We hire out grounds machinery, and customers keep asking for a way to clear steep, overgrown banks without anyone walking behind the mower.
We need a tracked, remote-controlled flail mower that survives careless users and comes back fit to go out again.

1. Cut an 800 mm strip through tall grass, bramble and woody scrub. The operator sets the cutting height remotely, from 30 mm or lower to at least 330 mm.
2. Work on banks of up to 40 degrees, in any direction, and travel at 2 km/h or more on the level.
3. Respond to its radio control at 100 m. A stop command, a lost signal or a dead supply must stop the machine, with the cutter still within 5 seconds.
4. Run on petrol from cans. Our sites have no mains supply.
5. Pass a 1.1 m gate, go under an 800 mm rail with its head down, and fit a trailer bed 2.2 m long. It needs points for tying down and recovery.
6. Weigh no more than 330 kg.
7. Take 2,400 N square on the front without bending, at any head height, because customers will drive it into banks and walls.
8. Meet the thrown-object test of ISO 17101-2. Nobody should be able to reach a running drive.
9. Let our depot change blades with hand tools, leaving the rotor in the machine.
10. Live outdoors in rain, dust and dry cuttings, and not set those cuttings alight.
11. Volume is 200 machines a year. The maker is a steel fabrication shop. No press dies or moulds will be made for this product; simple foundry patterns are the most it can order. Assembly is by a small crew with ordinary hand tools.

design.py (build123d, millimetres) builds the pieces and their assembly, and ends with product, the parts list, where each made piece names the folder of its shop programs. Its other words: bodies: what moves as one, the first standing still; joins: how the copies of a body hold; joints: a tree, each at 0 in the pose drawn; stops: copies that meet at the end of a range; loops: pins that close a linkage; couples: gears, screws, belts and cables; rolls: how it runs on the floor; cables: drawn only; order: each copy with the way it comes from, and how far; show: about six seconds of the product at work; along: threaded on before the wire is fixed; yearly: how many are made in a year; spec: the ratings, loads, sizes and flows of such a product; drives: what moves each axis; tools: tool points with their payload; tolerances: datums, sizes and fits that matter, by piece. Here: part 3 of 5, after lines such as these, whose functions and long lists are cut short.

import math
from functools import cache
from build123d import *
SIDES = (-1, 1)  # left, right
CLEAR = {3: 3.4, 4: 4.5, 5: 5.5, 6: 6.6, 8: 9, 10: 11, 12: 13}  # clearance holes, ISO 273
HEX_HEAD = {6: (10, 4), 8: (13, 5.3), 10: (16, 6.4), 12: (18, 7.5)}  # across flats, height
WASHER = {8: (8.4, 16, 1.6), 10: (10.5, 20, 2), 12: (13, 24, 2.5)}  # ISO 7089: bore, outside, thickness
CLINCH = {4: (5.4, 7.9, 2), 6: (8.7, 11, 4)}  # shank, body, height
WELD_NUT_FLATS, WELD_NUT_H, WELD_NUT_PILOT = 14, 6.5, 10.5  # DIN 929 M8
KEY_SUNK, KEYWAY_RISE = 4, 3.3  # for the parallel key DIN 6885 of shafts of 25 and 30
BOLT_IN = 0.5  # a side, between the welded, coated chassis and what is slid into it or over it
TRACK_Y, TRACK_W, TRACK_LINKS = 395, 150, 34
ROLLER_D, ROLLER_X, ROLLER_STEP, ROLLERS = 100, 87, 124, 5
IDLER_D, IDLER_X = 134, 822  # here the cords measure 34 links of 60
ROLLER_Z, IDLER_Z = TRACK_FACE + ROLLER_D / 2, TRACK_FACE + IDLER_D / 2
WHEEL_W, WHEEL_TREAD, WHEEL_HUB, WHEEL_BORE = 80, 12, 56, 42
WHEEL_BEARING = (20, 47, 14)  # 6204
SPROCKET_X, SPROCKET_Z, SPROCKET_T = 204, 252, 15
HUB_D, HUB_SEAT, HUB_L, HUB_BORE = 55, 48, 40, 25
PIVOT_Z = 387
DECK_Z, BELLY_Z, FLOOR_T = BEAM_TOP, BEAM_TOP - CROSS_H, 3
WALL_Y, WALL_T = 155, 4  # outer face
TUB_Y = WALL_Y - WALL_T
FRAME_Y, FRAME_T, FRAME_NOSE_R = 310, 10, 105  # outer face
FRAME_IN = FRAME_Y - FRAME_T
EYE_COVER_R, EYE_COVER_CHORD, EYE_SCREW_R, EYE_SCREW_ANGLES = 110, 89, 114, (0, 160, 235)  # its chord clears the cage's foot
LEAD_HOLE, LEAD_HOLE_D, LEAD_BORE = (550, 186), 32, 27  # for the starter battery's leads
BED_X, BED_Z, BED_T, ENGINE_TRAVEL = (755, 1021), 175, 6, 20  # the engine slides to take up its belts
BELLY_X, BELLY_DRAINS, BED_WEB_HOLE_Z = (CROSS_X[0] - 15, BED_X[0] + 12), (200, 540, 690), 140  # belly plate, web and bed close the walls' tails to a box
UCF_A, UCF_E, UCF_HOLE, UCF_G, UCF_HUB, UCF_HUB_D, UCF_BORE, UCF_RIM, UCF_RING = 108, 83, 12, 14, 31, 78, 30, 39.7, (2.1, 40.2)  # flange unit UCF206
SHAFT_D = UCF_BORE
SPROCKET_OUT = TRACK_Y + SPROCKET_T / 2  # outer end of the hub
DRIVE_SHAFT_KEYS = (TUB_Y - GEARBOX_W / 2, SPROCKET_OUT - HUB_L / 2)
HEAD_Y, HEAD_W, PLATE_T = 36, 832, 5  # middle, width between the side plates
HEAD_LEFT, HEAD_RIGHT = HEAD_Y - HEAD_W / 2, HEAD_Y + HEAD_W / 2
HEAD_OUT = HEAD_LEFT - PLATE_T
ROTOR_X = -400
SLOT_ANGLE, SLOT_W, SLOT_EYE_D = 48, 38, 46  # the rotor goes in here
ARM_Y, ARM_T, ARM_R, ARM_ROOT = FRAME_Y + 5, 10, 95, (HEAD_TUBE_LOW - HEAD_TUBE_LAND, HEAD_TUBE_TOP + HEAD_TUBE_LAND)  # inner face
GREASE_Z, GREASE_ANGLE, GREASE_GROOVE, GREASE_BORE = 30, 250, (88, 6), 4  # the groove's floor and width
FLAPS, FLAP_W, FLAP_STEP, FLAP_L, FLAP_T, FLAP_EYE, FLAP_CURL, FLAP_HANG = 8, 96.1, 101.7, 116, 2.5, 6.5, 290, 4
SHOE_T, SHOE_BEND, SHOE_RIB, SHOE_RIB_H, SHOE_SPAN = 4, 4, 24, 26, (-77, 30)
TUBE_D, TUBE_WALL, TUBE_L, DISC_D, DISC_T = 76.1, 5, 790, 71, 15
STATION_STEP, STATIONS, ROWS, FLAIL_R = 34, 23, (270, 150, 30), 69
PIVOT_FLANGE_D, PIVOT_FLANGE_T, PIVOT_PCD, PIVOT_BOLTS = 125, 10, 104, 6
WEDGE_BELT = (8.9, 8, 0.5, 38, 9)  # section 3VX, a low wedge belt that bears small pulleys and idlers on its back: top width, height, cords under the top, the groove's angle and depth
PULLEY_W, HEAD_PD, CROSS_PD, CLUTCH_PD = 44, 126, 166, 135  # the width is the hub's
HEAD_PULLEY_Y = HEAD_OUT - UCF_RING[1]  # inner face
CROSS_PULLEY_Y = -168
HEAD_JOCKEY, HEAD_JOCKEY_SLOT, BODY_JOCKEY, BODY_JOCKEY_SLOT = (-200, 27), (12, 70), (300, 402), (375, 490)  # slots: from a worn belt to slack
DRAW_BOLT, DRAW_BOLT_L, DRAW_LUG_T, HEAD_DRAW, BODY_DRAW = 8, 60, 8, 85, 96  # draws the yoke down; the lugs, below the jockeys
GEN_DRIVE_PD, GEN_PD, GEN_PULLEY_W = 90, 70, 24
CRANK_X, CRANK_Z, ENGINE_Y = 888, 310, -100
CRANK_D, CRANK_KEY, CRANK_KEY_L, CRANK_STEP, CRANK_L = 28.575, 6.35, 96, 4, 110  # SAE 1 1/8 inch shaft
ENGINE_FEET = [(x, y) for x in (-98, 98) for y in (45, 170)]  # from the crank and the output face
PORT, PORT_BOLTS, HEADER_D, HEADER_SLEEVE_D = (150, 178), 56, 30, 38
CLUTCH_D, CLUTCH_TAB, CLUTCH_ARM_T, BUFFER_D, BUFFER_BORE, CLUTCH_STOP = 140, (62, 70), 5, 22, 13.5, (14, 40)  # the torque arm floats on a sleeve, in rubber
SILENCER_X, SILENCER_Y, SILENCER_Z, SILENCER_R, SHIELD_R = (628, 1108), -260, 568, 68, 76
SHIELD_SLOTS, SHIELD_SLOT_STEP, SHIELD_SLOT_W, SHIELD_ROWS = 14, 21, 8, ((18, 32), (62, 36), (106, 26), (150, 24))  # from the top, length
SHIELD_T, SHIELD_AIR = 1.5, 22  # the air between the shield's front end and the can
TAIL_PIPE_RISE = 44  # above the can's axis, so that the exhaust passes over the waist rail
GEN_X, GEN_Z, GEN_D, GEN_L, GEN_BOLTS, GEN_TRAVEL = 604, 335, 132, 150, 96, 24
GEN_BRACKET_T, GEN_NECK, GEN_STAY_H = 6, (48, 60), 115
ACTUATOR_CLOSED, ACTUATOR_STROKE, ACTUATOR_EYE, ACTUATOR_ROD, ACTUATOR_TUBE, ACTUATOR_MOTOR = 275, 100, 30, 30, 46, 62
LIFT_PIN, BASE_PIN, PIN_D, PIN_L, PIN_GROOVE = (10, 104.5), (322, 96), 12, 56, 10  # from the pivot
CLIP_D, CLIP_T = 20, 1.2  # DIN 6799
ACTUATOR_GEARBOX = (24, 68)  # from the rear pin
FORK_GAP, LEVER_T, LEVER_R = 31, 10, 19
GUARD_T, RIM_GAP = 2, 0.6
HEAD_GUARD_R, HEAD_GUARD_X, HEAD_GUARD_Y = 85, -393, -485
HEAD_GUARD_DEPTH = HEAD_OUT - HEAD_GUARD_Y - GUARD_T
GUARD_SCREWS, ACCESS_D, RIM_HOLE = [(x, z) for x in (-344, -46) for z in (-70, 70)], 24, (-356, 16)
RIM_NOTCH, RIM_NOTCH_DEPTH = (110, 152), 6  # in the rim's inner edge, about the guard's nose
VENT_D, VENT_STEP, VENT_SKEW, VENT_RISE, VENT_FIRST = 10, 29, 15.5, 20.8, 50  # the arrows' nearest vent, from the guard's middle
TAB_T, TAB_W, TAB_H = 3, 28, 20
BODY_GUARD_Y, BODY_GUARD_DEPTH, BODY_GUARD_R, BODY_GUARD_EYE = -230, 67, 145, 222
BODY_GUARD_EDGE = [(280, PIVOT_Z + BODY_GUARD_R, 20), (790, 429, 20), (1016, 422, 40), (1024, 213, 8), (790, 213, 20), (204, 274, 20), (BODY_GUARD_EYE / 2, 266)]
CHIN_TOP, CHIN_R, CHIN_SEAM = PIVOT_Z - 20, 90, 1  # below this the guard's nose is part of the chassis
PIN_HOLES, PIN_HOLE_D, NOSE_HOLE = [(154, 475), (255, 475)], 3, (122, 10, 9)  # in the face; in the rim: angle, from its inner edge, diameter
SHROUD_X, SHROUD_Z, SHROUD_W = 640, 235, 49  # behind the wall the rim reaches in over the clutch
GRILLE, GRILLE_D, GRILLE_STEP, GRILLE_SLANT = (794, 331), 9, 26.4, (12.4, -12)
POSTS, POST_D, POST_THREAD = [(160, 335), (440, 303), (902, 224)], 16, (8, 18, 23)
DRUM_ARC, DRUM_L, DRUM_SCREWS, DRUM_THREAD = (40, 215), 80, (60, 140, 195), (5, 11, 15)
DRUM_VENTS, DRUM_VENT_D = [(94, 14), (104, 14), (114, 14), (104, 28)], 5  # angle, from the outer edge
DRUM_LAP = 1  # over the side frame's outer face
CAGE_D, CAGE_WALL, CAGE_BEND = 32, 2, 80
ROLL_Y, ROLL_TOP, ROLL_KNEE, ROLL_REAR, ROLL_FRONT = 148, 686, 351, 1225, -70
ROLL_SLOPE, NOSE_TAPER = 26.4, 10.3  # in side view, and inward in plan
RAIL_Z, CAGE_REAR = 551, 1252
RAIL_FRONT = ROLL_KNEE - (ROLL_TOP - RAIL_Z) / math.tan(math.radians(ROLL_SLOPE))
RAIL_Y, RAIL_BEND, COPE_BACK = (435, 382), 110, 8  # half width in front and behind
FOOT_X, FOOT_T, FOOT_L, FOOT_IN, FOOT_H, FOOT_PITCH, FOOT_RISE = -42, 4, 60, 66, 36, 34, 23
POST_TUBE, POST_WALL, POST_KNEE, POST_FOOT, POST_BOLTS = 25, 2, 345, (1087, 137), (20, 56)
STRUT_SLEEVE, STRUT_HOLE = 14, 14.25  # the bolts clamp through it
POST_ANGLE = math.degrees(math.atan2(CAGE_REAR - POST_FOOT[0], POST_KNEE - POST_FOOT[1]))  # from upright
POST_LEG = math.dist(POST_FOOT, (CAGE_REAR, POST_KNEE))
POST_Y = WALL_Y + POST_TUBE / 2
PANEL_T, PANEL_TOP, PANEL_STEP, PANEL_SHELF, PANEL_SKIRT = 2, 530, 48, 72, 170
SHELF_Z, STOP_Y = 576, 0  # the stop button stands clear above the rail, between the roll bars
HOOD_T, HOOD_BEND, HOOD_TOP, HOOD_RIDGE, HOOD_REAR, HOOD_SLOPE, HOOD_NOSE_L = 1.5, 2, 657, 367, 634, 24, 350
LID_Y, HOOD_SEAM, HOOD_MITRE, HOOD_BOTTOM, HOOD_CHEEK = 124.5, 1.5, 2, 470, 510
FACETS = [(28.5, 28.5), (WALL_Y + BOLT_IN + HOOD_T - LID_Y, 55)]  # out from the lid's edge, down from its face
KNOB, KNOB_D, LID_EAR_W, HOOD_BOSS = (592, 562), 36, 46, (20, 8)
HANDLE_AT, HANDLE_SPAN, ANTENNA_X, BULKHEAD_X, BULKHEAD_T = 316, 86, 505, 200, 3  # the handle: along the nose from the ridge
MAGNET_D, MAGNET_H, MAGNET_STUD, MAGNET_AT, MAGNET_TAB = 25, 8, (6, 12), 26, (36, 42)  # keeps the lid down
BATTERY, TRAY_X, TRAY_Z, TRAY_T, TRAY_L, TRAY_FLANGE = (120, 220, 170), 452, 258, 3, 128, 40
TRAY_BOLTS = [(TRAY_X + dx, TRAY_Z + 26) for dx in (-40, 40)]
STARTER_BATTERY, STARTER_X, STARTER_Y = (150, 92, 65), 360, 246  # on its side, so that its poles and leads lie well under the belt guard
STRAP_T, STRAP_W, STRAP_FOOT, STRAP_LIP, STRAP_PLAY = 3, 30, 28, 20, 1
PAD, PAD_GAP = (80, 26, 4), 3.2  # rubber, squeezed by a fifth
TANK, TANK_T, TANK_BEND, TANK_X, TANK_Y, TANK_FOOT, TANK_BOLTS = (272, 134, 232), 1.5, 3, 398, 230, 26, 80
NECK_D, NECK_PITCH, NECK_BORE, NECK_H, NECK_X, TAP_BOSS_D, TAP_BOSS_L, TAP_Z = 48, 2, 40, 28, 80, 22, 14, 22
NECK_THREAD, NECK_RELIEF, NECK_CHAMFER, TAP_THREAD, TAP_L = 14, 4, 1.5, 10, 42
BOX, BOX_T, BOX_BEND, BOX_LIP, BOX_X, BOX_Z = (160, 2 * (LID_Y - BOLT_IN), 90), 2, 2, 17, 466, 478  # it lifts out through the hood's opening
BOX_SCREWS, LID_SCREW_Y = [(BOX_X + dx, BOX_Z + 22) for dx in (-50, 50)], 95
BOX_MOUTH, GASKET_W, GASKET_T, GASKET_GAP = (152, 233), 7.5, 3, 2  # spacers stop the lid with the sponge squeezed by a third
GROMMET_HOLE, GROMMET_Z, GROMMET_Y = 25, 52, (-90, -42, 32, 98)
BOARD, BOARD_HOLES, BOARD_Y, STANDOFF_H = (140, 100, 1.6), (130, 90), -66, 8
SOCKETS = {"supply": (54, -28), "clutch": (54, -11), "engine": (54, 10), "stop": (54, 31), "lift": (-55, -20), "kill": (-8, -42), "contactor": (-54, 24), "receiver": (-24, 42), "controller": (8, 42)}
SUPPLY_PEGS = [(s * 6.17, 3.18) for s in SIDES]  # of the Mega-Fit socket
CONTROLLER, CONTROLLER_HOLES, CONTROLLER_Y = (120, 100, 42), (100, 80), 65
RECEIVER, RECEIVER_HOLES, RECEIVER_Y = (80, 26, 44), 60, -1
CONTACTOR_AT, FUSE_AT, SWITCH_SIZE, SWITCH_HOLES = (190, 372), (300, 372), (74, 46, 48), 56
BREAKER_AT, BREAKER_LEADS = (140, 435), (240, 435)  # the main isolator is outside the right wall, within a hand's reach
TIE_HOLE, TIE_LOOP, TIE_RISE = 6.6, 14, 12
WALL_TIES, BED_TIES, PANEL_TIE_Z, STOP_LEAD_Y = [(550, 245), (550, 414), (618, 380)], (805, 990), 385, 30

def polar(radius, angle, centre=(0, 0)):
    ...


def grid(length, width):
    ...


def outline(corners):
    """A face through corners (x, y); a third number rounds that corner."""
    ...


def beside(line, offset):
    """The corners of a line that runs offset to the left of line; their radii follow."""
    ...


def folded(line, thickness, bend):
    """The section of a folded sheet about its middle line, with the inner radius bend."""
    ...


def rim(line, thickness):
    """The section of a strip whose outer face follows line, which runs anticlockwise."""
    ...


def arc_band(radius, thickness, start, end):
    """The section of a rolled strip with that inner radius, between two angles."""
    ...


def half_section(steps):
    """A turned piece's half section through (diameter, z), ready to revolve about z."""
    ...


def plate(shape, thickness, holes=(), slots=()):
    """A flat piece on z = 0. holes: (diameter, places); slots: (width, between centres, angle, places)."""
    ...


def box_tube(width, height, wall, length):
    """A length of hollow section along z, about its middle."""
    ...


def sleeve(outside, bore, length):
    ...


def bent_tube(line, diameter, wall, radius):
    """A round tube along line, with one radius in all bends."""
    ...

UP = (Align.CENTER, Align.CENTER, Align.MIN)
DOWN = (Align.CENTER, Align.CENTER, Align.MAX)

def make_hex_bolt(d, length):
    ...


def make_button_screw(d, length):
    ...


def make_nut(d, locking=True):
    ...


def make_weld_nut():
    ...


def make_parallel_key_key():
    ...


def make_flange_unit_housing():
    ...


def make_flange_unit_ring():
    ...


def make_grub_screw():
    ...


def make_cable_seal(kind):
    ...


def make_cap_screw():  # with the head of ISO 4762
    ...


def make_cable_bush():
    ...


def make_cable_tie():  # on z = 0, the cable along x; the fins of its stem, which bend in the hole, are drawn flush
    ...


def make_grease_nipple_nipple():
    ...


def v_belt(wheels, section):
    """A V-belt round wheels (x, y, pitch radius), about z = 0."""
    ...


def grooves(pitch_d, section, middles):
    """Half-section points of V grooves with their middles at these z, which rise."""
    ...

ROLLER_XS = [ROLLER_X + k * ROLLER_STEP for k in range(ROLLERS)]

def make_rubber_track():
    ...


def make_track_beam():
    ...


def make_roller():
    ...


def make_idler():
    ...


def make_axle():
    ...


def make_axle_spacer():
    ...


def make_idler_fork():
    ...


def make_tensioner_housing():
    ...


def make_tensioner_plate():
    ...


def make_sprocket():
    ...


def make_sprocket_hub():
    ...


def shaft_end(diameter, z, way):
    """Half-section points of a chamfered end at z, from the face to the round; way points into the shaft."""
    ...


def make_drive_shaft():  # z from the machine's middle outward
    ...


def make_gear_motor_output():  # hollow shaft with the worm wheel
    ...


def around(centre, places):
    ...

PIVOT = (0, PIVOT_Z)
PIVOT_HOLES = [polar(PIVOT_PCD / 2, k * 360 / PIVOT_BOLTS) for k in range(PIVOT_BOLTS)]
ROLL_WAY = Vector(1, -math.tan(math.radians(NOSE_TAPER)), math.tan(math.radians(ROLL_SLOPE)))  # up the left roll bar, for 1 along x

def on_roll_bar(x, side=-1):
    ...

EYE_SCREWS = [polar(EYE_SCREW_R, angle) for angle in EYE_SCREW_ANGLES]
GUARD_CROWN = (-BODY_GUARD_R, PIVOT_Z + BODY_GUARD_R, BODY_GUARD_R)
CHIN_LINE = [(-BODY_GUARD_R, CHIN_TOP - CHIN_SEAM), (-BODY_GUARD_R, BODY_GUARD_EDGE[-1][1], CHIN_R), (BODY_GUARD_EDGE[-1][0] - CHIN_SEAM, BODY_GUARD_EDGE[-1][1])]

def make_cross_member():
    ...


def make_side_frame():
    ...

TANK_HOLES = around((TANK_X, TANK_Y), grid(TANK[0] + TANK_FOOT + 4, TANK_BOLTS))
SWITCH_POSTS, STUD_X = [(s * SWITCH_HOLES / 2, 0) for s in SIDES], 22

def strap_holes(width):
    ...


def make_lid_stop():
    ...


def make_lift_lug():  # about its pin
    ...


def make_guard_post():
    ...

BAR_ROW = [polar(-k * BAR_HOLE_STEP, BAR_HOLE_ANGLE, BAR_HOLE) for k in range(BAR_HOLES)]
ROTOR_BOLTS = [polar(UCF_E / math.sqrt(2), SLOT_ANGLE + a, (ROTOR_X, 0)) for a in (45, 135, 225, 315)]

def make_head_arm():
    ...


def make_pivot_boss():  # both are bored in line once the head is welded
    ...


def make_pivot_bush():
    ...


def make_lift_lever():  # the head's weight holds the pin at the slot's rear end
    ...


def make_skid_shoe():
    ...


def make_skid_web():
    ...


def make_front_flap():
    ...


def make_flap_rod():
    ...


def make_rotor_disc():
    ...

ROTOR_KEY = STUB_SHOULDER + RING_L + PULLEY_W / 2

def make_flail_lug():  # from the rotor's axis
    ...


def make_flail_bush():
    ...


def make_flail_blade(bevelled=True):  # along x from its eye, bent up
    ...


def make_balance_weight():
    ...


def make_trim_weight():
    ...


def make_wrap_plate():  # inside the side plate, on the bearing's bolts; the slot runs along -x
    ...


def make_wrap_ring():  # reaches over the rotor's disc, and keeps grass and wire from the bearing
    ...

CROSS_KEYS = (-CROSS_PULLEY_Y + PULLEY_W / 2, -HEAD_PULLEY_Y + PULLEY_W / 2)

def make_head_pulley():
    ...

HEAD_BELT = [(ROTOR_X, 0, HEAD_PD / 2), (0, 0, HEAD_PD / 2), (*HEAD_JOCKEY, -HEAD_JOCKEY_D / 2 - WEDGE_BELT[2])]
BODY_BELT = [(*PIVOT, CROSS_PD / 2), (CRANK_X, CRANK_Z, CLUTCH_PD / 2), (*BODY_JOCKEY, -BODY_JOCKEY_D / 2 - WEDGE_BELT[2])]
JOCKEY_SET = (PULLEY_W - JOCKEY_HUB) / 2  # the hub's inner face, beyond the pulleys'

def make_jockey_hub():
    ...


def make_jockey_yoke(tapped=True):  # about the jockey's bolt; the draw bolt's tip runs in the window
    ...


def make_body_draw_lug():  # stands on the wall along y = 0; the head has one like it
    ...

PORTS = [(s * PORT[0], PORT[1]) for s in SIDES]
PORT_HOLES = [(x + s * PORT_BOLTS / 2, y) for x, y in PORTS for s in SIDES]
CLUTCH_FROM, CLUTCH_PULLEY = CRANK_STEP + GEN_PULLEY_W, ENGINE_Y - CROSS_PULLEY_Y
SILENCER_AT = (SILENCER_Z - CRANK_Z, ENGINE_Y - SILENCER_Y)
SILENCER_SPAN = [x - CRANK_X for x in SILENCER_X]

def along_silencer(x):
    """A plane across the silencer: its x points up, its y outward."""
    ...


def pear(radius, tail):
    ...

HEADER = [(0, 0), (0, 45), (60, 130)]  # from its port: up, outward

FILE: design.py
def make_header_sleeve():  # about the port; keeps dry grass off the hot pipe
    knee, end = HEADER[1:]
    line = [(0, 0, 14), (0, *knee), tuple(Vector(0, *knee) + (Vector(0, *end) - Vector(0, *knee)).normalized() * 75)]
    with BuildPart() as lagging:
        add(bent_tube(line, HEADER_SLEEVE_D, (HEADER_SLEEVE_D - HEADER_D) / 2, 30))
        with Locations(Pos(0, SILENCER_AT[0] - PORT[1], SILENCER_AT[1]) * Rot(0, 90, 0)):
            Cylinder(SILENCER_R + 1, 2 * HEADER_SLEEVE_D, mode=Mode.SUBTRACT)
    return lagging.part


def make_silencer():
    front, rear = SILENCER_SPAN
    with BuildPart() as silencer:
        with Locations(along_silencer(front + SHIELD_AIR)):
            Cylinder(SILENCER_R, rear - front - SHIELD_AIR, align=UP)
            Cylinder(SHIELD_R - SHIELD_T, 3, align=UP)
        with Locations(along_silencer(rear)):
            Cylinder(SHIELD_R - SHIELD_T, 6, align=DOWN)
            with Locations((TAIL_PIPE_RISE, 0)):
                Cylinder(19, 22, align=UP)  # tail pipe
                Cylinder(17, 60, mode=Mode.SUBTRACT)
        for x, y in PORTS:
            with BuildLine() as pipe:
                FilletPolyline(*((x, y + up, out) for up, out in HEADER), radius=30)
            with BuildSketch():
                with Locations((x, y)):
                    Circle(HEADER_D / 2)
            sweep(path=pipe.wire())
        with BuildSketch():
            with Locations(*PORTS):
                SlotCenterToCenter(PORT_BOLTS, 36)
            with Locations(*PORT_HOLES):
                Circle(CLEAR[8] / 2, mode=Mode.SUBTRACT)
        extrude(amount=8)
    return silencer.part


def make_silencer_shield():
    front, rear = SILENCER_SPAN
    middle = along_silencer((front + rear) / 2)
    with BuildPart() as shield:
        extrude(middle * arc_band(SHIELD_R - SHIELD_T, SHIELD_T, -33, 190), (rear - front) / 2, both=True)
        extrude(along_silencer(front) * pear(SHIELD_R - SHIELD_T / 2, 94), SHIELD_T)
        extrude(along_silencer(front) * pear(46, 76), -3)  # pressed boss
        for angle, length in SHIELD_ROWS:
            with BuildSketch(Plane(middle.location * Rot(0, 0, angle) * Plane.YZ.offset(SHIELD_R - 8).location)):
                with GridLocations(0, SHIELD_SLOT_STEP, 1, SHIELD_SLOTS):
                    SlotOverall(length, SHIELD_SLOT_W)
        extrude(amount=10, mode=Mode.SUBTRACT)
        with Locations(*(middle.location * Rot(0, 0, angle) * Pos(SHIELD_R - 1, 0, s * (rear - front - 90) / 2) * Rot(0, 90, 0) for angle in (40, 165) for s in SIDES)):
            Cylinder(7, 4, align=UP)  # screw heads
        with BuildSketch(along_silencer(front)):
            with Locations(*(polar(SILENCER_R, angle) for angle in (-93, -117))):
                RegularPolygon(HEX_HEAD[6][0] / 2, 6, major_radius=False)  # the end plate's bolts
        extrude(amount=-HEX_HEAD[6][1] - 2)
    return shield.part


def make_generator():  # its face on z = 0
    with BuildPart() as generator:
        with BuildSketch():
            RectangleRounded(GEN_BOLTS + 24, GEN_BOLTS + 24, 12)
            with GridLocations(GEN_BOLTS, GEN_BOLTS, 2, 2):
                Circle(4, mode=Mode.SUBTRACT)
        extrude(amount=-14)
        with Locations((0, 0, -14)):
            Cylinder(GEN_D / 2 - 10, 6, align=DOWN)
        with Locations((0, 0, -20)):
            Cylinder(GEN_D / 2, GEN_L - 20, align=DOWN)
        with Locations((0, 0, -GEN_L)):
            with PolarLocations(GEN_D / 2, 16):
                Box(10, 8, 80, mode=Mode.SUBTRACT)  # air slots
            Box(70, 50, 20, align=DOWN)  # rectifier and regulator
        Cylinder(9.55, 50, align=DOWN, mode=Mode.SUBTRACT)
    return generator.part

def make_generator_rotor():
    top, start = GEN_PD + 2 * WEDGE_BELT[2], GEN_BRACKET_T + CRANK_STEP
    with BuildPart() as rotor:
        revolve(half_section([(0, -49), (19, -49), (19, start), (top, start), *grooves(GEN_PD, WEDGE_BELT, [start + GEN_PULLEY_W / 2]), (top, start + GEN_PULLEY_W), (0, start + GEN_PULLEY_W)]), Axis.Z)
    return rotor.part


# Lift actuator, along x from the rear pin, which lies along z


def make_actuator():
    start, end = ACTUATOR_GEARBOX
    with BuildPart() as actuator:
        Cylinder(ACTUATOR_EYE / 2, ACTUATOR_EYE)
        Box(start, ACTUATOR_EYE, ACTUATOR_EYE, align=(Align.MIN, Align.CENTER, Align.CENTER))
        Hole(PIN_D / 2 + 0.1)
        with BuildSketch(Plane.YZ.offset(start)):
            with Locations((ACTUATOR_MOTOR / 2, 0)):
                SlotCenterToCenter(ACTUATOR_MOTOR, ACTUATOR_MOTOR + 6)
        extrude(amount=end - start)
        with Locations(Pos(end, 0, 0) * Rot(0, 90, 0)):
            Cylinder(ACTUATOR_TUBE / 2, ACTUATOR_CLOSED - 50 - end, align=UP)
            Cylinder(ACTUATOR_ROD / 2 + 0.15, ACTUATOR_CLOSED, align=UP, mode=Mode.SUBTRACT)
            with Locations((0, ACTUATOR_MOTOR, 0)):
                Cylinder(ACTUATOR_MOTOR / 2, 110, align=UP)
    return actuator.part


def make_actuator_rod():  # about its pin
    with BuildPart() as rod:
        with Locations(Pos(ACTUATOR_ROD / 2, 0, 0) * Rot(0, -90, 0)):
            Cylinder(ACTUATOR_ROD / 2, ACTUATOR_CLOSED - ACTUATOR_GEARBOX[1] + ACTUATOR_ROD / 2, align=UP)
        Hole(PIN_D / 2 + 0.1)
    return rod.part


PIN_GRIP = FORK_GAP + 2 * LEVER_T + 0.8


def make_clevis_pin():
    with BuildPart() as pin:
        revolve(half_section([(0, 4), (CLIP_D, 4), (CLIP_D, 0), (PIN_D, 0), (PIN_D, -PIN_GRIP), (PIN_GROOVE, -PIN_GRIP), (PIN_GROOVE, -PIN_GRIP - CLIP_T - 0.05), (PIN_D, -PIN_GRIP - CLIP_T - 0.05), *shaft_end(PIN_D, -PIN_L, 1)[::-1], (0, -PIN_L)]), Axis.Z)
    return pin.part


def make_pin_clip():
    with BuildPart() as clip:
        with BuildSketch():
            Circle(CLIP_D / 2)
            Circle(PIN_GROOVE / 2, mode=Mode.SUBTRACT)
            Rectangle(CLIP_D, 8.3, align=(Align.MIN, Align.CENTER), mode=Mode.SUBTRACT)
        extrude(amount=CLIP_T)
    return clip.part


# Guards


def make_head_guard_face():
    arrow = [(VENT_FIRST + k * VENT_STEP + j * VENT_SKEW, (k - j - 2) * VENT_RISE) for j, ks in enumerate((range(5), range(1, 5), range(2, 5))) for k in ks]
    vents = [(HEAD_GUARD_X / 2 + s * x, -s * z) for s in SIDES for x, z in arrow]
    return plate(Pos(HEAD_GUARD_X / 2, 0) * SlotCenterToCenter(-HEAD_GUARD_X, 2 * HEAD_GUARD_R), GUARD_T, [(ACCESS_D, GUARD_SCREWS), (VENT_D, vents)])


def make_head_guard_rim():
    with BuildPart() as part:
        with BuildSketch():
            with Locations((HEAD_GUARD_X / 2, 0)):
                SlotCenterToCenter(-HEAD_GUARD_X, 2 * HEAD_GUARD_R)
                SlotCenterToCenter(-HEAD_GUARD_X, 2 * (HEAD_GUARD_R - GUARD_T), mode=Mode.SUBTRACT)
                Rectangle(RIM_GAP, HEAD_GUARD_R + 1, align=(Align.CENTER, Align.MAX), mode=Mode.SUBTRACT)  # welded seam
        extrude(amount=HEAD_GUARD_DEPTH)
        with Locations(Pos(RIM_HOLE[0], HEAD_GUARD_R, HEAD_GUARD_DEPTH - RIM_HOLE[1]) * Rot(90, 0, 0)):
            Cylinder(ACCESS_D / 2, 10, mode=Mode.SUBTRACT)
        extrude(Pos(HEAD_GUARD_X, 0) * arc_band(HEAD_GUARD_R - 2 * GUARD_T, 3 * GUARD_T, *RIM_NOTCH), RIM_NOTCH_DEPTH, both=True, mode=Mode.SUBTRACT)
    return part.part


def make_guard_tab():  # about its screw, the rim at +y
    top = HEAD_GUARD_R - GUARD_T - GUARD_SCREWS[1][1]
    return plate(outline([(-TAB_W / 2, top - TAB_H, 6), (TAB_W / 2, top - TAB_H, 6), (TAB_W / 2, top), (-TAB_W / 2, top)]), TAB_T, [(CLEAR[8], [(0, 0)])])


BODY_GUARD_LINE = [*BODY_GUARD_EDGE[::-1], GUARD_CROWN, (-BODY_GUARD_R, CHIN_TOP)]


def make_body_guard_face():
    vents = [(GRILLE[0] + k * GRILLE_STEP + row * GRILLE_SLANT[0], GRILLE[1] + row * GRILLE_SLANT[1]) for row in range(5) for k in range(6)]
    with BuildPart() as face:
        with BuildSketch():
            add(outline([*BODY_GUARD_LINE, (BODY_GUARD_EYE / 2, CHIN_TOP)]))
            with Locations(PIVOT):
                Circle(BODY_GUARD_EYE / 2, mode=Mode.SUBTRACT)
                Rectangle(BODY_GUARD_EYE, 2 * BODY_GUARD_R, align=(Align.CENTER, Align.MAX), mode=Mode.SUBTRACT)  # it lifts off over the pivot
            for diameter, places in ((GRILLE_D, vents), (CLEAR[8], POSTS), (PIN_HOLE_D, PIN_HOLES)):
                with Locations(*places):
                    Circle(diameter / 2, mode=Mode.SUBTRACT)
        extrude(amount=GUARD_T)
    return face.part


def make_body_guard_rim():
    front, knee, top, foot = (Vector(p[:2]) for p in BODY_GUARD_EDGE[:4])
    start, end = foot + (top - foot) * (SHROUD_Z - foot.Y) / (top.Y - foot.Y), front + (knee - front) * (SHROUD_X - front.X) / (knee.X - front.X)
    with BuildPart() as part:
        extrude(rim(BODY_GUARD_LINE, GUARD_T), BODY_GUARD_DEPTH, dir=(0, 0, 1))
        extrude(rim([(start.X, start.Y), *BODY_GUARD_EDGE[2:0:-1], (end.X, end.Y)], GUARD_T), SHROUD_W, dir=(0, 0, -1))
        with Locations(Pos(*polar(BODY_GUARD_R, NOSE_HOLE[0], PIVOT), NOSE_HOLE[1]) * Rot(0, 0, NOSE_HOLE[0]) * Rot(0, 90, 0)):
            Cylinder(NOSE_HOLE[2] / 2, 10, mode=Mode.SUBTRACT)
    return part.part


def make_pivot_cover():
    with BuildPart() as cover:
        extrude(arc_band(FRAME_NOSE_R, GUARD_T, *DRUM_ARC), DRUM_L, dir=(0, 0, -1))
        with Locations(*(Rot(0, 0, angle) * Pos(FRAME_NOSE_R, 0, -FRAME_T / 2 - DRUM_LAP) * Rot(0, 90, 0) for angle in DRUM_SCREWS)):
            Cylinder(CLEAR[5] / 2, 10, mode=Mode.SUBTRACT)
        with Locations(*(Rot(0, 0, angle) * Pos(FRAME_NOSE_R, 0, -inward) * Rot(0, 90, 0) for angle, inward in DRUM_VENTS)):
            Cylinder(DRUM_VENT_D / 2, 10, mode=Mode.SUBTRACT)
    return cover.part


# Trough, cheek and chin are welded to the chassis. With the pivot cover and the eye cover they shut the cross pulley in all round.

TROUGH_ARC, TROUGH_L = (DRUM_ARC[1] + 1, DRUM_ARC[0] + 359), FRAME_IN + BODY_GUARD_Y + GUARD_T


def make_pivot_trough():  # the lower half of the pivot cover
    with BuildPart() as part:
        extrude(arc_band(FRAME_NOSE_R, GUARD_T, *TROUGH_ARC), TROUGH_L, dir=(0, 0, -1))
        with Locations(Pos(0, -FRAME_NOSE_R, -TROUGH_L / 2) * Rot(90, 0, 0)):
            Cylinder(4, 10, mode=Mode.SUBTRACT)  # drain
    return part.part


def make_guard_cheek():  # fills the face's gate round the trough
    return plate(outline([*CHIN_LINE, (CHIN_LINE[2][0], CHIN_LINE[0][1])]), GUARD_T, [(2 * (FRAME_NOSE_R + GUARD_T), [PIVOT])])


def make_guard_chin():
    with BuildPart() as chin:
        extrude(rim(CHIN_LINE, GUARD_T), -BODY_GUARD_Y - GUARD_T - WALL_Y, dir=(0, 0, 1))
    return chin.part


def make_eye_cover():  # shuts the left wall's eye from the tub
    with BuildPart() as cover:
        with BuildSketch():
            Circle(EYE_COVER_R)
            with Locations(*EYE_SCREWS):
                Circle(13)
                Circle(CLEAR[8] / 2, mode=Mode.SUBTRACT)
            with Locations(Rot(0, 0, ROLL_SLOPE) * Pos(0, EYE_COVER_CHORD)):
                Rectangle(150, EYE_COVER_R, align=(Align.CENTER, Align.MIN), mode=Mode.SUBTRACT)
        extrude(amount=GUARD_T)
    return cover.part


# Cage


ROLL_END = Vector(CAGE_REAR, -ROLL_Y, RAIL_Z)
ROLL_PATH = [on_roll_bar(ROLL_FRONT), on_roll_bar(ROLL_KNEE), (ROLL_REAR, -ROLL_Y, ROLL_TOP), tuple(ROLL_END + Vector(ROLL_REAR - CAGE_REAR, 0, ROLL_TOP - RAIL_Z).normalized() * COPE_BACK)]
RAIL_HALF = [(RAIL_FRONT, on_roll_bar(RAIL_FRONT, 1)[1] + COPE_BACK), (RAIL_FRONT, RAIL_Y[0]), (CAGE_REAR, RAIL_Y[1])]
RAIL_PATH = [(x, -y) for x, y in RAIL_HALF] + RAIL_HALF[::-1]
RAIL_NOTCHES = [Axis(Vector(on_roll_bar(RAIL_FRONT, s)) - Vector(0, 0, RAIL_Z), (ROLL_WAY.X, -s * ROLL_WAY.Y, ROLL_WAY.Z)) for s in SIDES]


def make_left_roll_bar():
    with BuildPart() as bar:
        add(bent_tube(ROLL_PATH, CAGE_D, CAGE_WALL, CAGE_BEND))
        with Locations(Pos(ROLL_END) * Rot(90, 0, 0)):
            Cylinder(CAGE_D / 2, 2 * CAGE_D, mode=Mode.SUBTRACT)  # notched for the rail
    return bar.part


def make_right_roll_bar():
    return mirror(make_left_roll_bar(), Plane.XZ)


def make_waist_rail():
    with BuildPart() as rail:
        add(bent_tube(RAIL_PATH, CAGE_D, CAGE_WALL, RAIL_BEND))
        with Locations(*(notch.location for notch in RAIL_NOTCHES)):
            Cylinder(CAGE_D / 2, 2 * CAGE_D, mode=Mode.SUBTRACT)  # notched for the roll bars
    return rail.part


def make_cage_foot():  # the bar lies on z = 0, the wall at +y
    web = TUB_Y - FOOT_T / 2
    with BuildPart() as foot:
        extrude(Plane.YZ * folded([(FOOT_IN, -FOOT_T / 2), (web, -FOOT_T / 2), (web, FOOT_H)], FOOT_T, FOOT_T), FOOT_L / 2, both=True)
        with Locations(*(Pos(s * FOOT_PITCH / 2, web, FOOT_RISE) * Rot(90, 0, 0) for s in SIDES)):
            Cylinder(CLEAR[8] / 2, 2 * FOOT_T, mode=Mode.SUBTRACT)
    return foot.part


POST_TOP, POST_NOTCH = RAIL_Z - COPE_BACK, Axis((0, 0, RAIL_Z - POST_KNEE), (0, 1, 0))


def mitred_post(length, holes=()):
    """Square tube along z from the knee, where it is mitred."""
    with BuildPart() as post:
        with Locations((0, 0, (length - POST_TUBE) / 2)):
            add(box_tube(POST_TUBE, POST_TUBE, POST_WALL, length + POST_TUBE))
        split(bisect_by=Plane.XY.rotated((0, POST_ANGLE / 2, 0)))
        for z in holes:
            with Locations(Pos(0, 0, z) * Rot(90, 0, 0)):
                Cylinder(STRUT_HOLE / 2, 2 * POST_TUBE, mode=Mode.SUBTRACT)
    return post.part


def make_rear_post():
    with BuildPart() as post:
        add(mitred_post(POST_TOP - POST_KNEE))
        with Locations(POST_NOTCH.location):
            Cylinder(CAGE_D / 2, 2 * CAGE_D, mode=Mode.SUBTRACT)  # notched for the rail
    return post.part


def make_strut_sleeve():
    return sleeve(STRUT_SLEEVE, CLEAR[8], POST_TUBE)


def make_rear_strut():
    return mitred_post(POST_LEG, [POST_LEG - r for r in POST_BOLTS])


PANEL_X = CAGE_REAR + POST_TUBE / 2  # inner face
STOP_X = PANEL_X - PANEL_STEP - PANEL_SHELF / 2


def make_rear_panel():
    back = beside([polar(-PANEL_SKIRT, 90 - POST_ANGLE, (CAGE_REAR, POST_KNEE)), (CAGE_REAR, POST_KNEE), (CAGE_REAR, PANEL_TOP - 12)], -(POST_TUBE + PANEL_T) / 2)
    x, low, top = back[-1][0], PANEL_TOP - PANEL_T / 2, SHELF_Z - PANEL_T / 2
    shelf = [back[-1], (x, low), (x - PANEL_STEP, low), (x - PANEL_STEP, top), (x - PANEL_STEP - PANEL_SHELF, top)]
    with BuildPart() as panel:
        extrude(folded(back, PANEL_T, 2), POST_Y + POST_TUBE / 2 - 4, both=True)
        extrude(folded(shelf, PANEL_T, 2), WALL_Y - 2, both=True)  # carries the stop button
        with Locations(Pos(STOP_X, SHELF_Z, -STOP_Y) * Rot(90, 0, 0)):
            Cylinder(11.15, 10, mode=Mode.SUBTRACT)
        with Locations(Pos(PANEL_X, PANEL_TIE_Z, -STOP_Y) * Rot(0, 90, 0)):
            Cylinder(TIE_HOLE / 2, 10, mode=Mode.SUBTRACT)
    return panel.part


# Hood, from the ridge of the lid's face

NOSE = Rot(0, 0, HOOD_SLOPE)  # the sloping part: -x runs down it
NOSE_WAY = Vector(-1, -math.tan(math.radians(HOOD_SLOPE)), -math.tan(math.radians(NOSE_TAPER)))  # down and inward, for 1 along x
HOOD_HOLES = [(x - HOOD_RIDGE, z - HOOD_TOP) for x, z in (KNOB, *BOX_SCREWS)]
HOOD_L, HOOD_FRONT, HOOD_DROP = HOOD_REAR - HOOD_RIDGE, polar(HOOD_NOSE_L, HOOD_SLOPE)[0], FACETS[1][1] + 3
HOOD_OUT = LID_Y + FACETS[1][0]


def hood_skin(corners, way):
    """The outer faces of a sheet that is folded through corners, with its bends along way."""
    corners = [Vector(p) - way * (Vector(p).dot(way) / way.dot(way) + 1.2 * HOOD_NOSE_L) for p in corners]
    return [Face.extrude(edge, way * 2.4 * HOOD_NOSE_L) for edge in FilletPolyline(*corners, radius=HOOD_BEND + HOOD_T).edges()]


def make_left_hood_side():
    knee = [(0, -HOOD_T / 2, LID_Y + HOOD_SEAM + HOOD_T / 2), *((0, -down, LID_Y + out) for out, down in FACETS), (0, -HOOD_DROP - 2, HOOD_OUT)]
    low, cheek, tip = HOOD_BOTTOM - HOOD_TOP, HOOD_CHEEK - HOOD_TOP, NOSE_WAY * HOOD_FRONT
    chin = (HOOD_DROP + 30 + cheek) / -NOSE_WAY.Y
    side = outline([(HOOD_L, -HOOD_DROP), (0, -HOOD_DROP), (tip.X, tip.Y - HOOD_DROP), (tip.X, tip.Y - HOOD_DROP - 30, 4), (chin, cheek, 40), (14, cheek, 4), (14, low, 10), (HOOD_L, low, 10)])
    spans = [Pos(middle, 0, 0) * Box(length - HOOD_MITRE / 2, 1000, 1000) for middle, length in ((HOOD_L / 2 + HOOD_MITRE / 4, HOOD_L), (-HOOD_FRONT / 2 - HOOD_MITRE / 4, HOOD_FRONT))]
    regions = [(knee, Vector(1, 0, 0), spans[0]), (knee, NOSE_WAY, spans[1]), ([(2 * HOOD_L, 0, HOOD_OUT), (0, 0, HOOD_OUT), 2 * tip + Vector(0, 0, HOOD_OUT)], Vector(0, 1, 0), extrude(side, 1000, both=True))]
    faces = [(face & region).face() for corners, way, region in regions for face in hood_skin(corners, way)]
    with BuildPart() as hood:  # the mitre between the facets is welded and ground
        for face in faces:
            thicken(face, -math.copysign(HOOD_T, face.normal_at().Z))
        with Locations(*HOOD_HOLES):
            Cylinder(CLEAR[6] / 2, 3 * HOOD_OUT, mode=Mode.SUBTRACT)
    return hood.part


def make_right_hood_side():
    return mirror(make_left_hood_side(), Plane.XY)


HANDLE = NOSE * Pos(-HANDLE_AT, 0, 0) * Rot(-90, 0, 0)  # z out of the lid, y across it


def make_hood_lid():
    line = beside([polar(-HOOD_NOSE_L, HOOD_SLOPE), (0, 0), (HOOD_L, 0)], -HOOD_T / 2)
    (x, y), ear, root = HOOD_HOLES[0], LID_Y - HOOD_T / 2, LID_Y - 8
    front = x - LID_EAR_W / 2
    with BuildPart() as lid:
        extrude(folded(line, HOOD_T, HOOD_BEND), LID_Y, both=True)
        for s in SIDES:
            extrude(NOSE * Plane.XZ.location * outline([(0, s * LID_Y), (-HOOD_NOSE_L, s * LID_Y), (-HOOD_NOSE_L, s * (LID_Y + NOSE_WAY.Z * HOOD_FRONT))]), 10, both=True, mode=Mode.SUBTRACT)
        with Locations(*((front - 2, 0, s * LID_Y) for s in SIDES)):
            Box(HOOD_L, 10, 2 * (LID_Y - root), align=(Align.MIN, Align.CENTER, Align.CENTER), mode=Mode.SUBTRACT)  # bend relief
        for s in SIDES:  # ears for the knobs
            extrude(Plane.ZY.offset(-front) * folded([(s * root, -HOOD_T / 2), (s * ear, -HOOD_T / 2), (s * ear, y - 16)], HOOD_T, HOOD_BEND), HOOD_L - front, dir=(1, 0, 0))
        with Locations((x, y)):
            Cylinder(CLINCH[6][0] / 2, 3 * LID_Y, mode=Mode.SUBTRACT)
        with Locations(*(HANDLE * Pos(0, s * HANDLE_SPAN / 2) for s in SIDES)):
            Cylinder(CLEAR[6] / 2, 10, mode=Mode.SUBTRACT)
        with Locations(Pos(ANTENNA_X - HOOD_RIDGE, 0, 0) * Rot(90, 0, 0)):
            Cylinder(CLEAR[12] / 2, 10, mode=Mode.SUBTRACT)
    return lid.part


TAB_KNEE = (BULKHEAD_T / 2, BULKHEAD_T / 2 * math.tan(math.radians(HOOD_SLOPE)) - (HOOD_T + MAGNET_H + BULKHEAD_T / 2) / math.cos(math.radians(HOOD_SLOPE)))
MAGNET_SEAT = Plane.ZY.location * Pos(*TAB_KNEE) * NOSE * Pos(MAGNET_AT, BULKHEAD_T / 2) * Rot(-90, 0, 0)


def make_hood_bulkhead():  # ties the sides, and carries the lid's magnet on a tab; from the middle of the lid's face
    inward = NOSE_WAY.Z * (HOOD_RIDGE - BULKHEAD_X)
    lid, side = LID_Y + inward, HOOD_OUT + inward - HOOD_T / math.cos(math.radians(NOSE_TAPER))
    top, foot, root, (width, length) = -HOOD_T / math.cos(math.radians(HOOD_SLOPE)) - 1, -HOOD_DROP - 26, TAB_KNEE[1] - 2 * BULKHEAD_T, MAGNET_TAB
    half = [(width / 2 + BULKHEAD_T, root), (width / 2 + BULKHEAD_T, top), (lid - 4, top, 3), (side - 8, -FACETS[0][1] - 4, 3), (side, -HOOD_DROP, 3), (side, foot, 2), (side - 28, foot, 5), (side - 50, -46, 10)]
    with BuildPart() as bulkhead:
        extrude(outline([(-y, *rest) for y, *rest in half[::-1]] + half), BULKHEAD_T, dir=(0, 0, 1))
        extrude(Plane.ZY * folded([(TAB_KNEE[0], root), TAB_KNEE, polar(length, HOOD_SLOPE, TAB_KNEE)], BULKHEAD_T, BULKHEAD_T), width / 2, both=True)
        with Locations(MAGNET_SEAT):
            Cylinder(CLEAR[MAGNET_STUD[0]] / 2, 3 * BULKHEAD_T, mode=Mode.SUBTRACT)
    return bulkhead.part


def make_hood_boss():
    return sleeve(*HOOD_BOSS, TUB_Y - LID_Y)


def make_hood_handle():
    half = HANDLE_SPAN / 2
    with BuildPart() as handle:
        extrude(Plane.YZ * outline([(-half - 14, 0), (-half + 9, 0), (-half + 13, 24, 6), (half - 13, 24, 6), (half - 9, 0), (half + 14, 0), (half, 33, 10), (-half, 33, 10)]), 10, both=True)
        with Locations((0, -half), (0, half)):
            Cylinder(3, 13, align=UP, mode=Mode.SUBTRACT)
    return handle.part


def make_star_knob():
    with BuildPart() as knob:
        with BuildSketch(Plane.XY.offset(8)):
            Circle(KNOB_D / 2)
            with PolarLocations(KNOB_D / 2 + 4, 7):
                Circle(6.5, mode=Mode.SUBTRACT)
        extrude(amount=12)
        Cylinder(8, 8, align=UP)
        Cylinder(3, 40, align=DOWN)
    return knob.part


def make_antenna():
    with BuildPart() as antenna:
        revolve(half_section([(0, 26), (36, 26, 14), (40, 0), (12, 0), (12, -16), (0, -16)]), Axis.Z)
    return antenna.part


# Batteries, tank and controls


def trough(width, thickness, bend, height):
    """The section of a U on y = 0 with its legs up."""
    half = (width - thickness) / 2
    return folded([(-half, height), (-half, thickness / 2), (half, thickness / 2), (half, height)], thickness, bend)


def hat(width, thickness, bend, height, foot):
    """The section of a hat over something width x height that stands on y = 0."""
    half = (width + thickness) / 2
    leg = [(half, height + thickness / 2), (half, thickness / 2), (width / 2 + thickness + foot, thickness / 2)]
    return folded([(-x, y) for x, y in leg[::-1]] + leg, thickness, bend)


def make_battery_tray():
    with BuildPart() as tray:
        extrude(Plane.YZ * trough(2 * (TUB_Y - BOLT_IN), TRAY_T, 3, TRAY_FLANGE), TRAY_L / 2, both=True)
        with Locations(*(Pos(x - TRAY_X, 0, z - TRAY_Z) * Rot(90, 0, 0) for x, z in TRAY_BOLTS)):
            Cylinder(CLEAR[8] / 2, 3 * TUB_Y, mode=Mode.SUBTRACT)
        with Locations(*((0, y) for y in strap_holes(BATTERY[1]))):
            Cylinder(CLINCH[6][0] / 2, 10, mode=Mode.SUBTRACT)
    return tray.part


def strap(width, depth, height):
    """Goes over a battery's width, with a lip down each of its other two sides."""
    height += PAD_GAP
    half, crown = (depth + STRAP_PLAY + STRAP_T) / 2, height + STRAP_T / 2
    with BuildPart() as part:
        extrude(Plane.XZ * hat(width + STRAP_PLAY, STRAP_T, STRAP_T, height, STRAP_FOOT), STRAP_W / 2, both=True)
        extrude(Plane.YZ * folded([(-half, height - STRAP_LIP), (-half, crown), (half, crown), (half, height - STRAP_LIP)], STRAP_T, STRAP_T), STRAP_W / 2, both=True)
        with Locations(*((x, 0) for x in strap_holes(width))):
            Cylinder(CLEAR[6] / 2, 10, mode=Mode.SUBTRACT)
    return part.part


def make_battery_strap():
    return strap(BATTERY[1], BATTERY[0], BATTERY[2])


def make_starter_strap():
    return strap(*STARTER_BATTERY)


def make_battery_pad():
    with BuildPart() as pad:
        Box(*PAD, align=DOWN)
    return pad.part


def battery(size, terminals):
    with BuildPart() as part:
        Box(*size, align=UP)
        fillet(part.edges(), 4)
        with Locations(*((x, y, size[2]) for x, y in terminals)):
            Cylinder(6, 6, align=UP)
    return part.part


BATTERY_POLES, STARTER_POLES = [(-40, 80), (-40, -80)], [(-58, -16), (58, -16)]


def make_fuel_tank_side():  # with half of the bottom
    length, width, height = TANK
    wall = (width - TANK_T) / 2
    with BuildPart() as side:
        extrude(Plane.YZ * folded([(0, TANK_T / 2), (wall, TANK_T / 2), (wall, height)], TANK_T, TANK_BEND), length / 2, both=True)
        fillet(side.edges().filter_by(Axis.Y).group_by(Axis.Z)[-1], TANK_BEND)
    return side.part


def make_fuel_tank_cover():
    length, width, height = TANK
    with BuildPart() as cover:
        extrude(Plane.XZ * hat(length, TANK_T, TANK_BEND, height, TANK_FOOT), width / 2, both=True)
        with Locations(*((x - TANK_X, y - TANK_Y) for x, y in TANK_HOLES)):
            Cylinder(CLEAR[8] / 2, 10, mode=Mode.SUBTRACT)
        with Locations((NECK_X, 0, height)):
            Cylinder(NECK_BORE / 2, 10, mode=Mode.SUBTRACT)
        with Locations(Pos(length / 2, 0, TAP_Z) * Rot(0, 90, 0)):
            Cylinder(5.5, 10, mode=Mode.SUBTRACT)
    return cover.part


def make_filler_neck():
    relief, neck_top = NECK_D - 2 * NECK_CHAMFER, NECK_H - NECK_THREAD
    with BuildPart() as neck:
        revolve(half_section([(NECK_BORE, 0), (NECK_D, 0), (NECK_D, neck_top - NECK_RELIEF), (relief, neck_top - NECK_RELIEF), (relief, neck_top), (NECK_D, neck_top),
                              (NECK_D, NECK_H - NECK_CHAMFER), (relief, NECK_H), (NECK_BORE, NECK_H)]), Axis.Z)
    return neck.part


def make_fuel_cap():
    with BuildPart() as cap:
        Cylinder(32, NECK_THREAD + 6, align=UP)
        with PolarLocations(35, 10):
            Cylinder(5.5, 60, mode=Mode.SUBTRACT)
        Cylinder(NECK_D / 2, NECK_THREAD, align=UP, mode=Mode.SUBTRACT)
    return cap.part


def make_tap_boss():
    return sleeve(TAP_BOSS_D, TAP_THREAD, TAP_BOSS_L)


def make_fuel_tap():
    with BuildPart() as tap:
        revolve(half_section([(5, -12), (TAP_THREAD, -12), (TAP_THREAD, 0), (20, 0), (20, 24), (8, 24), (8, TAP_L), (5, TAP_L)]), Axis.Z)
        with Locations((0, 14, 12)):
            Box(6, 10, 20)  # lever
    return tap.part


BOX_LID_HOLES = [(s * (BOX[0] + BOX_LIP + 2) / 2, k * LID_SCREW_Y) for s in SIDES for k in (-1, 0, 1)]
BOARD_SCREWS = [*grid(*BOARD_HOLES), *((s * BOARD_HOLES[0] / 2, 0) for s in SIDES)]
BOARD_POSTS, CONTROLLER_POSTS = around((0, BOARD_Y), BOARD_SCREWS), around((0, CONTROLLER_Y), grid(*CONTROLLER_HOLES))
TERMINAL_X = CONTROLLER[0] / 2 - 9
RECEIVER_POSTS = [(s * RECEIVER_HOLES / 2, RECEIVER_Y) for s in SIDES]


def make_control_box():  # floor, front and back; ends and flange are welded on with unbroken seams
    length, width, height = BOX
    with BuildPart() as box:
        extrude(Plane.XZ * trough(length, BOX_T, BOX_BEND, height - BOX_T), width / 2 - BOX_T, both=True)
        for diameter, places in ((4.2, BOARD_POSTS), (CLEAR[5], CONTROLLER_POSTS + RECEIVER_POSTS)):
            with Locations(*places):
                Cylinder(diameter / 2, 3 * BOX_T, mode=Mode.SUBTRACT)
        with Locations(*(Pos(0, y, GROMMET_Z) * Rot(0, 90, 0) for y in GROMMET_Y)):
            Cylinder(GROMMET_HOLE / 2, 2 * length, mode=Mode.SUBTRACT)
    return box.part


def make_control_box_end():
    half, top, corner = BOX[0] / 2, BOX[2] - BOX_T, BOX_BEND + BOX_T
    return plate(outline([(-half, 0, corner), (half, 0, corner), (half, top), (-half, top)]), BOX_T, [(CLINCH[6][0], [(x - BOX_X, z - BOX_Z) for x, z in BOX_SCREWS])])


def make_control_box_flange():
    return plate(RectangleRounded(BOX[0] + 2 * BOX_LIP, BOX[1], 6) - RectangleRounded(*BOX_MOUTH, 3), BOX_T, [(CLINCH[4][0], BOX_LID_HOLES)])


def make_lid_gasket():
    return plate(RectangleRounded(*(v + 2 * GASKET_W for v in BOX_MOUTH), 3 + GASKET_W) - RectangleRounded(*BOX_MOUTH, 3), GASKET_T)


def make_control_box_lid():
    return plate(RectangleRounded(BOX[0] + 2 * BOX_LIP, BOX[1], 6), BOX_T, [(CLEAR[4], BOX_LID_HOLES)])


def make_relay_board():
    return plate(RectangleRounded(*BOARD[:2], 3), BOARD[2], [(3.2, BOARD_SCREWS), (3, around(SOCKETS["supply"], SUPPLY_PEGS))])


def module(size, holes, thread):
    """A bought case on z = 0 with tapped holes in its base."""
    with BuildPart() as part:
        Box(*size, align=UP)
        fillet(part.edges().filter_by(Axis.Z), 4)
        with Locations(*holes):
            Cylinder(thread / 2, 12, align=UP, mode=Mode.SUBTRACT)
    return part.part


def make_motor_controller():
    with BuildPart() as controller:
        add(module(CONTROLLER, grid(*CONTROLLER_HOLES), 5))
        with Locations((0, 0, CONTROLLER[2])):
            with GridLocations(0, 10, 1, 9):
                Box(CONTROLLER[0] - 40, 5, 16, mode=Mode.SUBTRACT)  # fins
            with GridLocations(2 * TERMINAL_X, 22, 2, 4):
                Cylinder(5, 5, align=UP)  # terminals
    return controller.part


def make_power_switch(lever):
    """The contactor or the fuse holder, or with its lever a breaker."""
    with BuildPart() as switch:
        add(module(SWITCH_SIZE, SWITCH_POSTS, 6))
        with Locations(*((s * STUD_X, 0, SWITCH_SIZE[2]) for s in SIDES)):
            Cylinder(5, 10, align=UP)  # studs in their covers
        if lever:
            with Locations((0, 0, SWITCH_SIZE[2])):
                Box(8, 30, 24, align=UP)
    return switch.part


# Places


def across(x, y, z, side=-1, turn=0):
    """At (x, y, z), with a piece's z pointing to that side and its x turned by turn as seen from the left."""
    return Pos(x, y, z) * Rot(-90 * side, 0, 0) * Rot(0, 0, -side * turn)


def upright(y, thickness=0):
    """For a piece drawn as seen from the left, from its z = 0 to thickness, about y."""
    return across(0, y + thickness / 2, 0)


def on_head(place, y, side=-1, turn=0):
    return across(place[0], y, PIVOT_Z + place[1], side, turn)


def flipped(z):
    return Pos(0, 0, z) * Rot(180, 0, 0)


WHEELS = [(x, s * TRACK_Y, z) for s in SIDES for x, z in [*((x, ROLLER_Z) for x in ROLLER_XS), (IDLER_X, IDLER_Z)]]
IDLERS = (ROLLERS + 1, 2 * ROLLERS + 2)  # their numbers among the wheels
STATION_PLACES = [(ROWS[abs(k) % 3], HEAD_Y + k * STATION_STEP, 1 if k > 0 else -1) for k in range(-(STATIONS // 2), STATIONS // 2 + 1)]  # row's angle, y, side of the bolt's head
FLAILS = [(polar(FLAIL_R, row, (ROTOR_X, 0)), y, s) for row, y, s in STATION_PLACES]
FLAP_YS = [HEAD_Y + (k - (FLAPS - 1) / 2) * FLAP_STEP for k in range(FLAPS)]
WASHER_T, END_STACK = WASHER[12][2], 4  # the end stacks keep the flaps off the push bar's nuts
WASHER_ROWS = [[HEAD_LEFT + k * WASHER_T for k in range(END_STACK)], *([y + FLAP_STEP / 2 - WASHER_T, y + FLAP_STEP / 2] for y in FLAP_YS[:-1]), [HEAD_RIGHT - k * WASHER_T for k in range(END_STACK, 0, -1)]]
WASHER_YS = [y for row in WASHER_ROWS for y in row]
LEVER_YS = [s * (FORK_GAP + LEVER_T) / 2 for s in SIDES]
PINS = [on_head(p, -FORK_GAP / 2 - LEVER_T) for p in (BASE_PIN, LIFT_PIN)]
ENGINE = across(CRANK_X, ENGINE_Y, CRANK_Z)
GENERATOR = across(GEN_X, ENGINE_Y + GEN_BRACKET_T, GEN_Z)
HOOD = across(HOOD_RIDGE, 0, HOOD_TOP)
IN_BOX = Pos(BOX_X, 0, BOX_Z)
ON_TANK = Pos(TANK_X, TANK_Y, DECK_Z + FLOOR_T)
TAP = ON_TANK * Pos(TANK[0] / 2 + TANK_T, 0, TAP_Z) * Rot(0, 90, 0)
ON_TRAY, ON_FLOOR = Pos(TRAY_X, 0, TRAY_Z + TRAY_T) * Rot(0, 0, 90), Pos(STARTER_X, -STARTER_Y, DECK_Z + FLOOR_T)
STARTER_CASE = (STARTER_BATTERY[0], STARTER_BATTERY[2], STARTER_BATTERY[1])

ON_SIDE = ON_FLOOR * Pos(0, -STARTER_BATTERY[1] / 2, STARTER_BATTERY[2] / 2) * Rot(-90, 0, 0)
STOP = Pos(STOP_X, STOP_Y, SHELF_Z)
HEAD_FACE = {s: HEAD_Y + s * HEAD_W / 2 for s in SIDES}  # inner faces of the side plates
UNITS = [*(across(SPROCKET_X, s * FRAME_Y, SPROCKET_Z, s) for s in SIDES), *(on_head((ROTOR_X, 0), HEAD_FACE[s] + s * PLATE_T, s, SLOT_ANGLE) for s in SIDES)]
SHAFT_ENDS = [*(across(SPROCKET_X, s * SPROCKET_OUT, SPROCKET_Z, s) for s in SIDES), on_head((0, 0), CROSS_PULLEY_Y, 1), on_head((0, 0), HEAD_PULLEY_Y - PULLEY_W),
              on_head((ROTOR_X, 0), HEAD_PULLEY_Y - PULLEY_W), ENGINE * Pos(0, 0, CLUTCH_PULLEY + PULLEY_W)]
KEY_SEATS = [*(across(SPROCKET_X, 0, SPROCKET_Z, s) * Pos(HUB_BORE / 2 - KEY_SUNK, 0, z) for s in SIDES for z in DRIVE_SHAFT_KEYS),
             *(on_head((0, 0), 0) * Pos(SHAFT_D / 2 - KEY_SUNK, 0, z) for z in CROSS_KEYS), on_head((ROTOR_X, 0), HEAD_Y - TUBE_L / 2) * Pos(SHAFT_D / 2 - KEY_SUNK, 0, ROTOR_KEY)]
JOCKEYS = [across(BODY_JOCKEY[0], CROSS_PULLEY_Y - JOCKEY_SET, BODY_JOCKEY[1]), on_head(HEAD_JOCKEY, HEAD_PULLEY_Y - JOCKEY_SET)]
YOKES = [across(BODY_JOCKEY[0], -WALL_Y, BODY_JOCKEY[1]), on_head(HEAD_JOCKEY, HEAD_OUT)]
DRAW_LUGS = [p * Pos(0, -below, 0) * Rot(90, 0, 0) for p, below in zip(YOKES, (BODY_DRAW, HEAD_DRAW))]
WRAP_GUARDS = [on_head((ROTOR_X, 0), HEAD_FACE[s], -s, SLOT_ANGLE) for s in SIDES]
CLUTCH_PIN = ENGINE * Pos(*CLUTCH_TAB, 0)
SEALS = {s: [IN_BOX * Pos(s * (BOX[0] / 2 - BOX_T), y, GROMMET_Z) * Rot(0, 90 * s, 0) for y in GROMMET_Y] for s in SIDES}  # front and back
BUSHES = [across(LEAD_HOLE[0], -WALL_Y, LEAD_HOLE[1], 1), across(BREAKER_LEADS[0], WALL_Y, BREAKER_LEADS[1]), Pos(BED_X[0], STOP_LEAD_Y, BED_WEB_HOLE_Z) * Rot(0, 90, 0)]
JOCKEY_BACKS = [across(BODY_JOCKEY[0], -TUB_Y, BODY_JOCKEY[1], 1), on_head(HEAD_JOCKEY, HEAD_LEFT, 1)]
BAR_BOLTS = [BAR_ROW[0], BAR_ROW[3]]
DRUM = on_head((0, 0), -FRAME_Y - DRUM_LAP)
BOSSES = [on_head((0, 0), s * ARM_Y, s, GREASE_ANGLE) for s in SIDES]
BULKHEAD = Pos(BULKHEAD_X, 0, HOOD_TOP + NOSE_WAY.Y * (HOOD_RIDGE - BULKHEAD_X)) * Rot(90, 90, 0)
ENGINE_BOLTS = [Pos(CRANK_X + x, ENGINE_Y + y, 0) * flipped(BED_Z - BED_T) for x, y in ENGINE_FEET]
GENERATOR_BOLTS = [GENERATOR * Pos(x, y, GEN_BRACKET_T) for x, y in grid(GEN_BOLTS, GEN_BOLTS)]
PIVOT_SEATS = [on_head(p, s * (FRAME_IN - PIVOT_FLANGE_T), -s) for s in SIDES for p in PIVOT_HOLES]
BAR_SEATS = [on_head(p, HEAD_FACE[s] + s * (PLATE_T + SHOE_T), s) for s in SIDES for p in BAR_BOLTS]
ROTOR_SEATS = [on_head(p, HEAD_FACE[s] + s * (PLATE_T + UCF_G), s) for s in SIDES for p in ROTOR_BOLTS]  # thin nuts inside leave room for the end blades as they swing back
TAB_Y = HEAD_OUT - WELD_NUT_H
TIES = [*(across(x, -TUB_Y, z, 1, 90) for x, z in WALL_TIES), *(Pos(x, STOP_LEAD_Y, 0) * flipped(BED_Z - BED_T) for x in BED_TIES), Pos(PANEL_X, STOP_Y, PANEL_TIE_Z) * Rot(0, -90, 0)]

if __name__ == "__main__":
    track, beam, roller, idler, axle, axle_spacer = make_rubber_track(), make_track_beam(), make_roller(), make_idler(), make_axle(), make_axle_spacer()
    fork, tensioner, tensioner_plate = make_idler_fork(), make_tensioner_housing(), make_tensioner_plate()
    sprocket, hub, drive_shaft, output = make_sprocket(), make_sprocket_hub(), make_drive_shaft(), make_gear_motor_output()
    unit_housing, unit_ring, member, side_frame, lift_lug, guard_post = make_flange_unit_housing(), make_flange_unit_ring(), make_cross_member(), make_side_frame(), make_lift_lug(), make_guard_post()
    arm, boss, bush, lever, skid_shoe, skid_web = make_head_arm(), make_pivot_boss(), make_pivot_bush(), make_lift_lever(), make_skid_shoe(), make_skid_web()
    front_flap, rod, disc, lug, flail_bush, blade, weight = make_front_flap(), make_flap_rod(), make_rotor_disc(), make_flail_lug(), make_flail_bush(), make_flail_blade(), make_balance_weight()
    head_pulley, head_belt, body_belt, jockey_hub, yoke = make_head_pulley(), v_belt(HEAD_BELT, WEDGE_BELT), v_belt(BODY_BELT, WEDGE_BELT), make_jockey_hub(), make_jockey_yoke()
    draw_lug, draw_bolt, trim, wrap_plate, wrap_ring, header_sleeve = make_body_draw_lug(), make_cap_screw(), make_trim_weight(), make_wrap_plate(), make_wrap_ring(), make_header_sleeve()
    cable_bush, lid_stop, box_end, power_seal, motor_seal = make_cable_bush(), make_lid_stop(), make_control_box_end(), make_cable_seal("power"), make_cable_seal("motor")
    pin, clip, tab = make_clevis_pin(), make_pin_clip(), make_guard_tab()
    tank_side, cage_foot, post, strut, hood_boss, knob = make_fuel_tank_side(), make_cage_foot(), make_rear_post(), make_rear_strut(), make_hood_boss(), make_star_knob()
    key, grub, nipple, tie, strut_sleeve = make_parallel_key_key(), make_grub_screw(), make_grease_nipple_nipple(), make_cable_tie(), make_strut_sleeve()
    pad, weld_nut, standoff, bolt, screw, nut = make_battery_pad(), make_weld_nut(), sleeve(4.2, 3, STANDOFF_H), make_hex_bolt, make_button_screw, make_nut
    bearing_places = [across(x, y + s * (WHEEL_W / 2 - WHEEL_BEARING[2]), z, s) for x, y, z in WHEELS for s in SIDES]
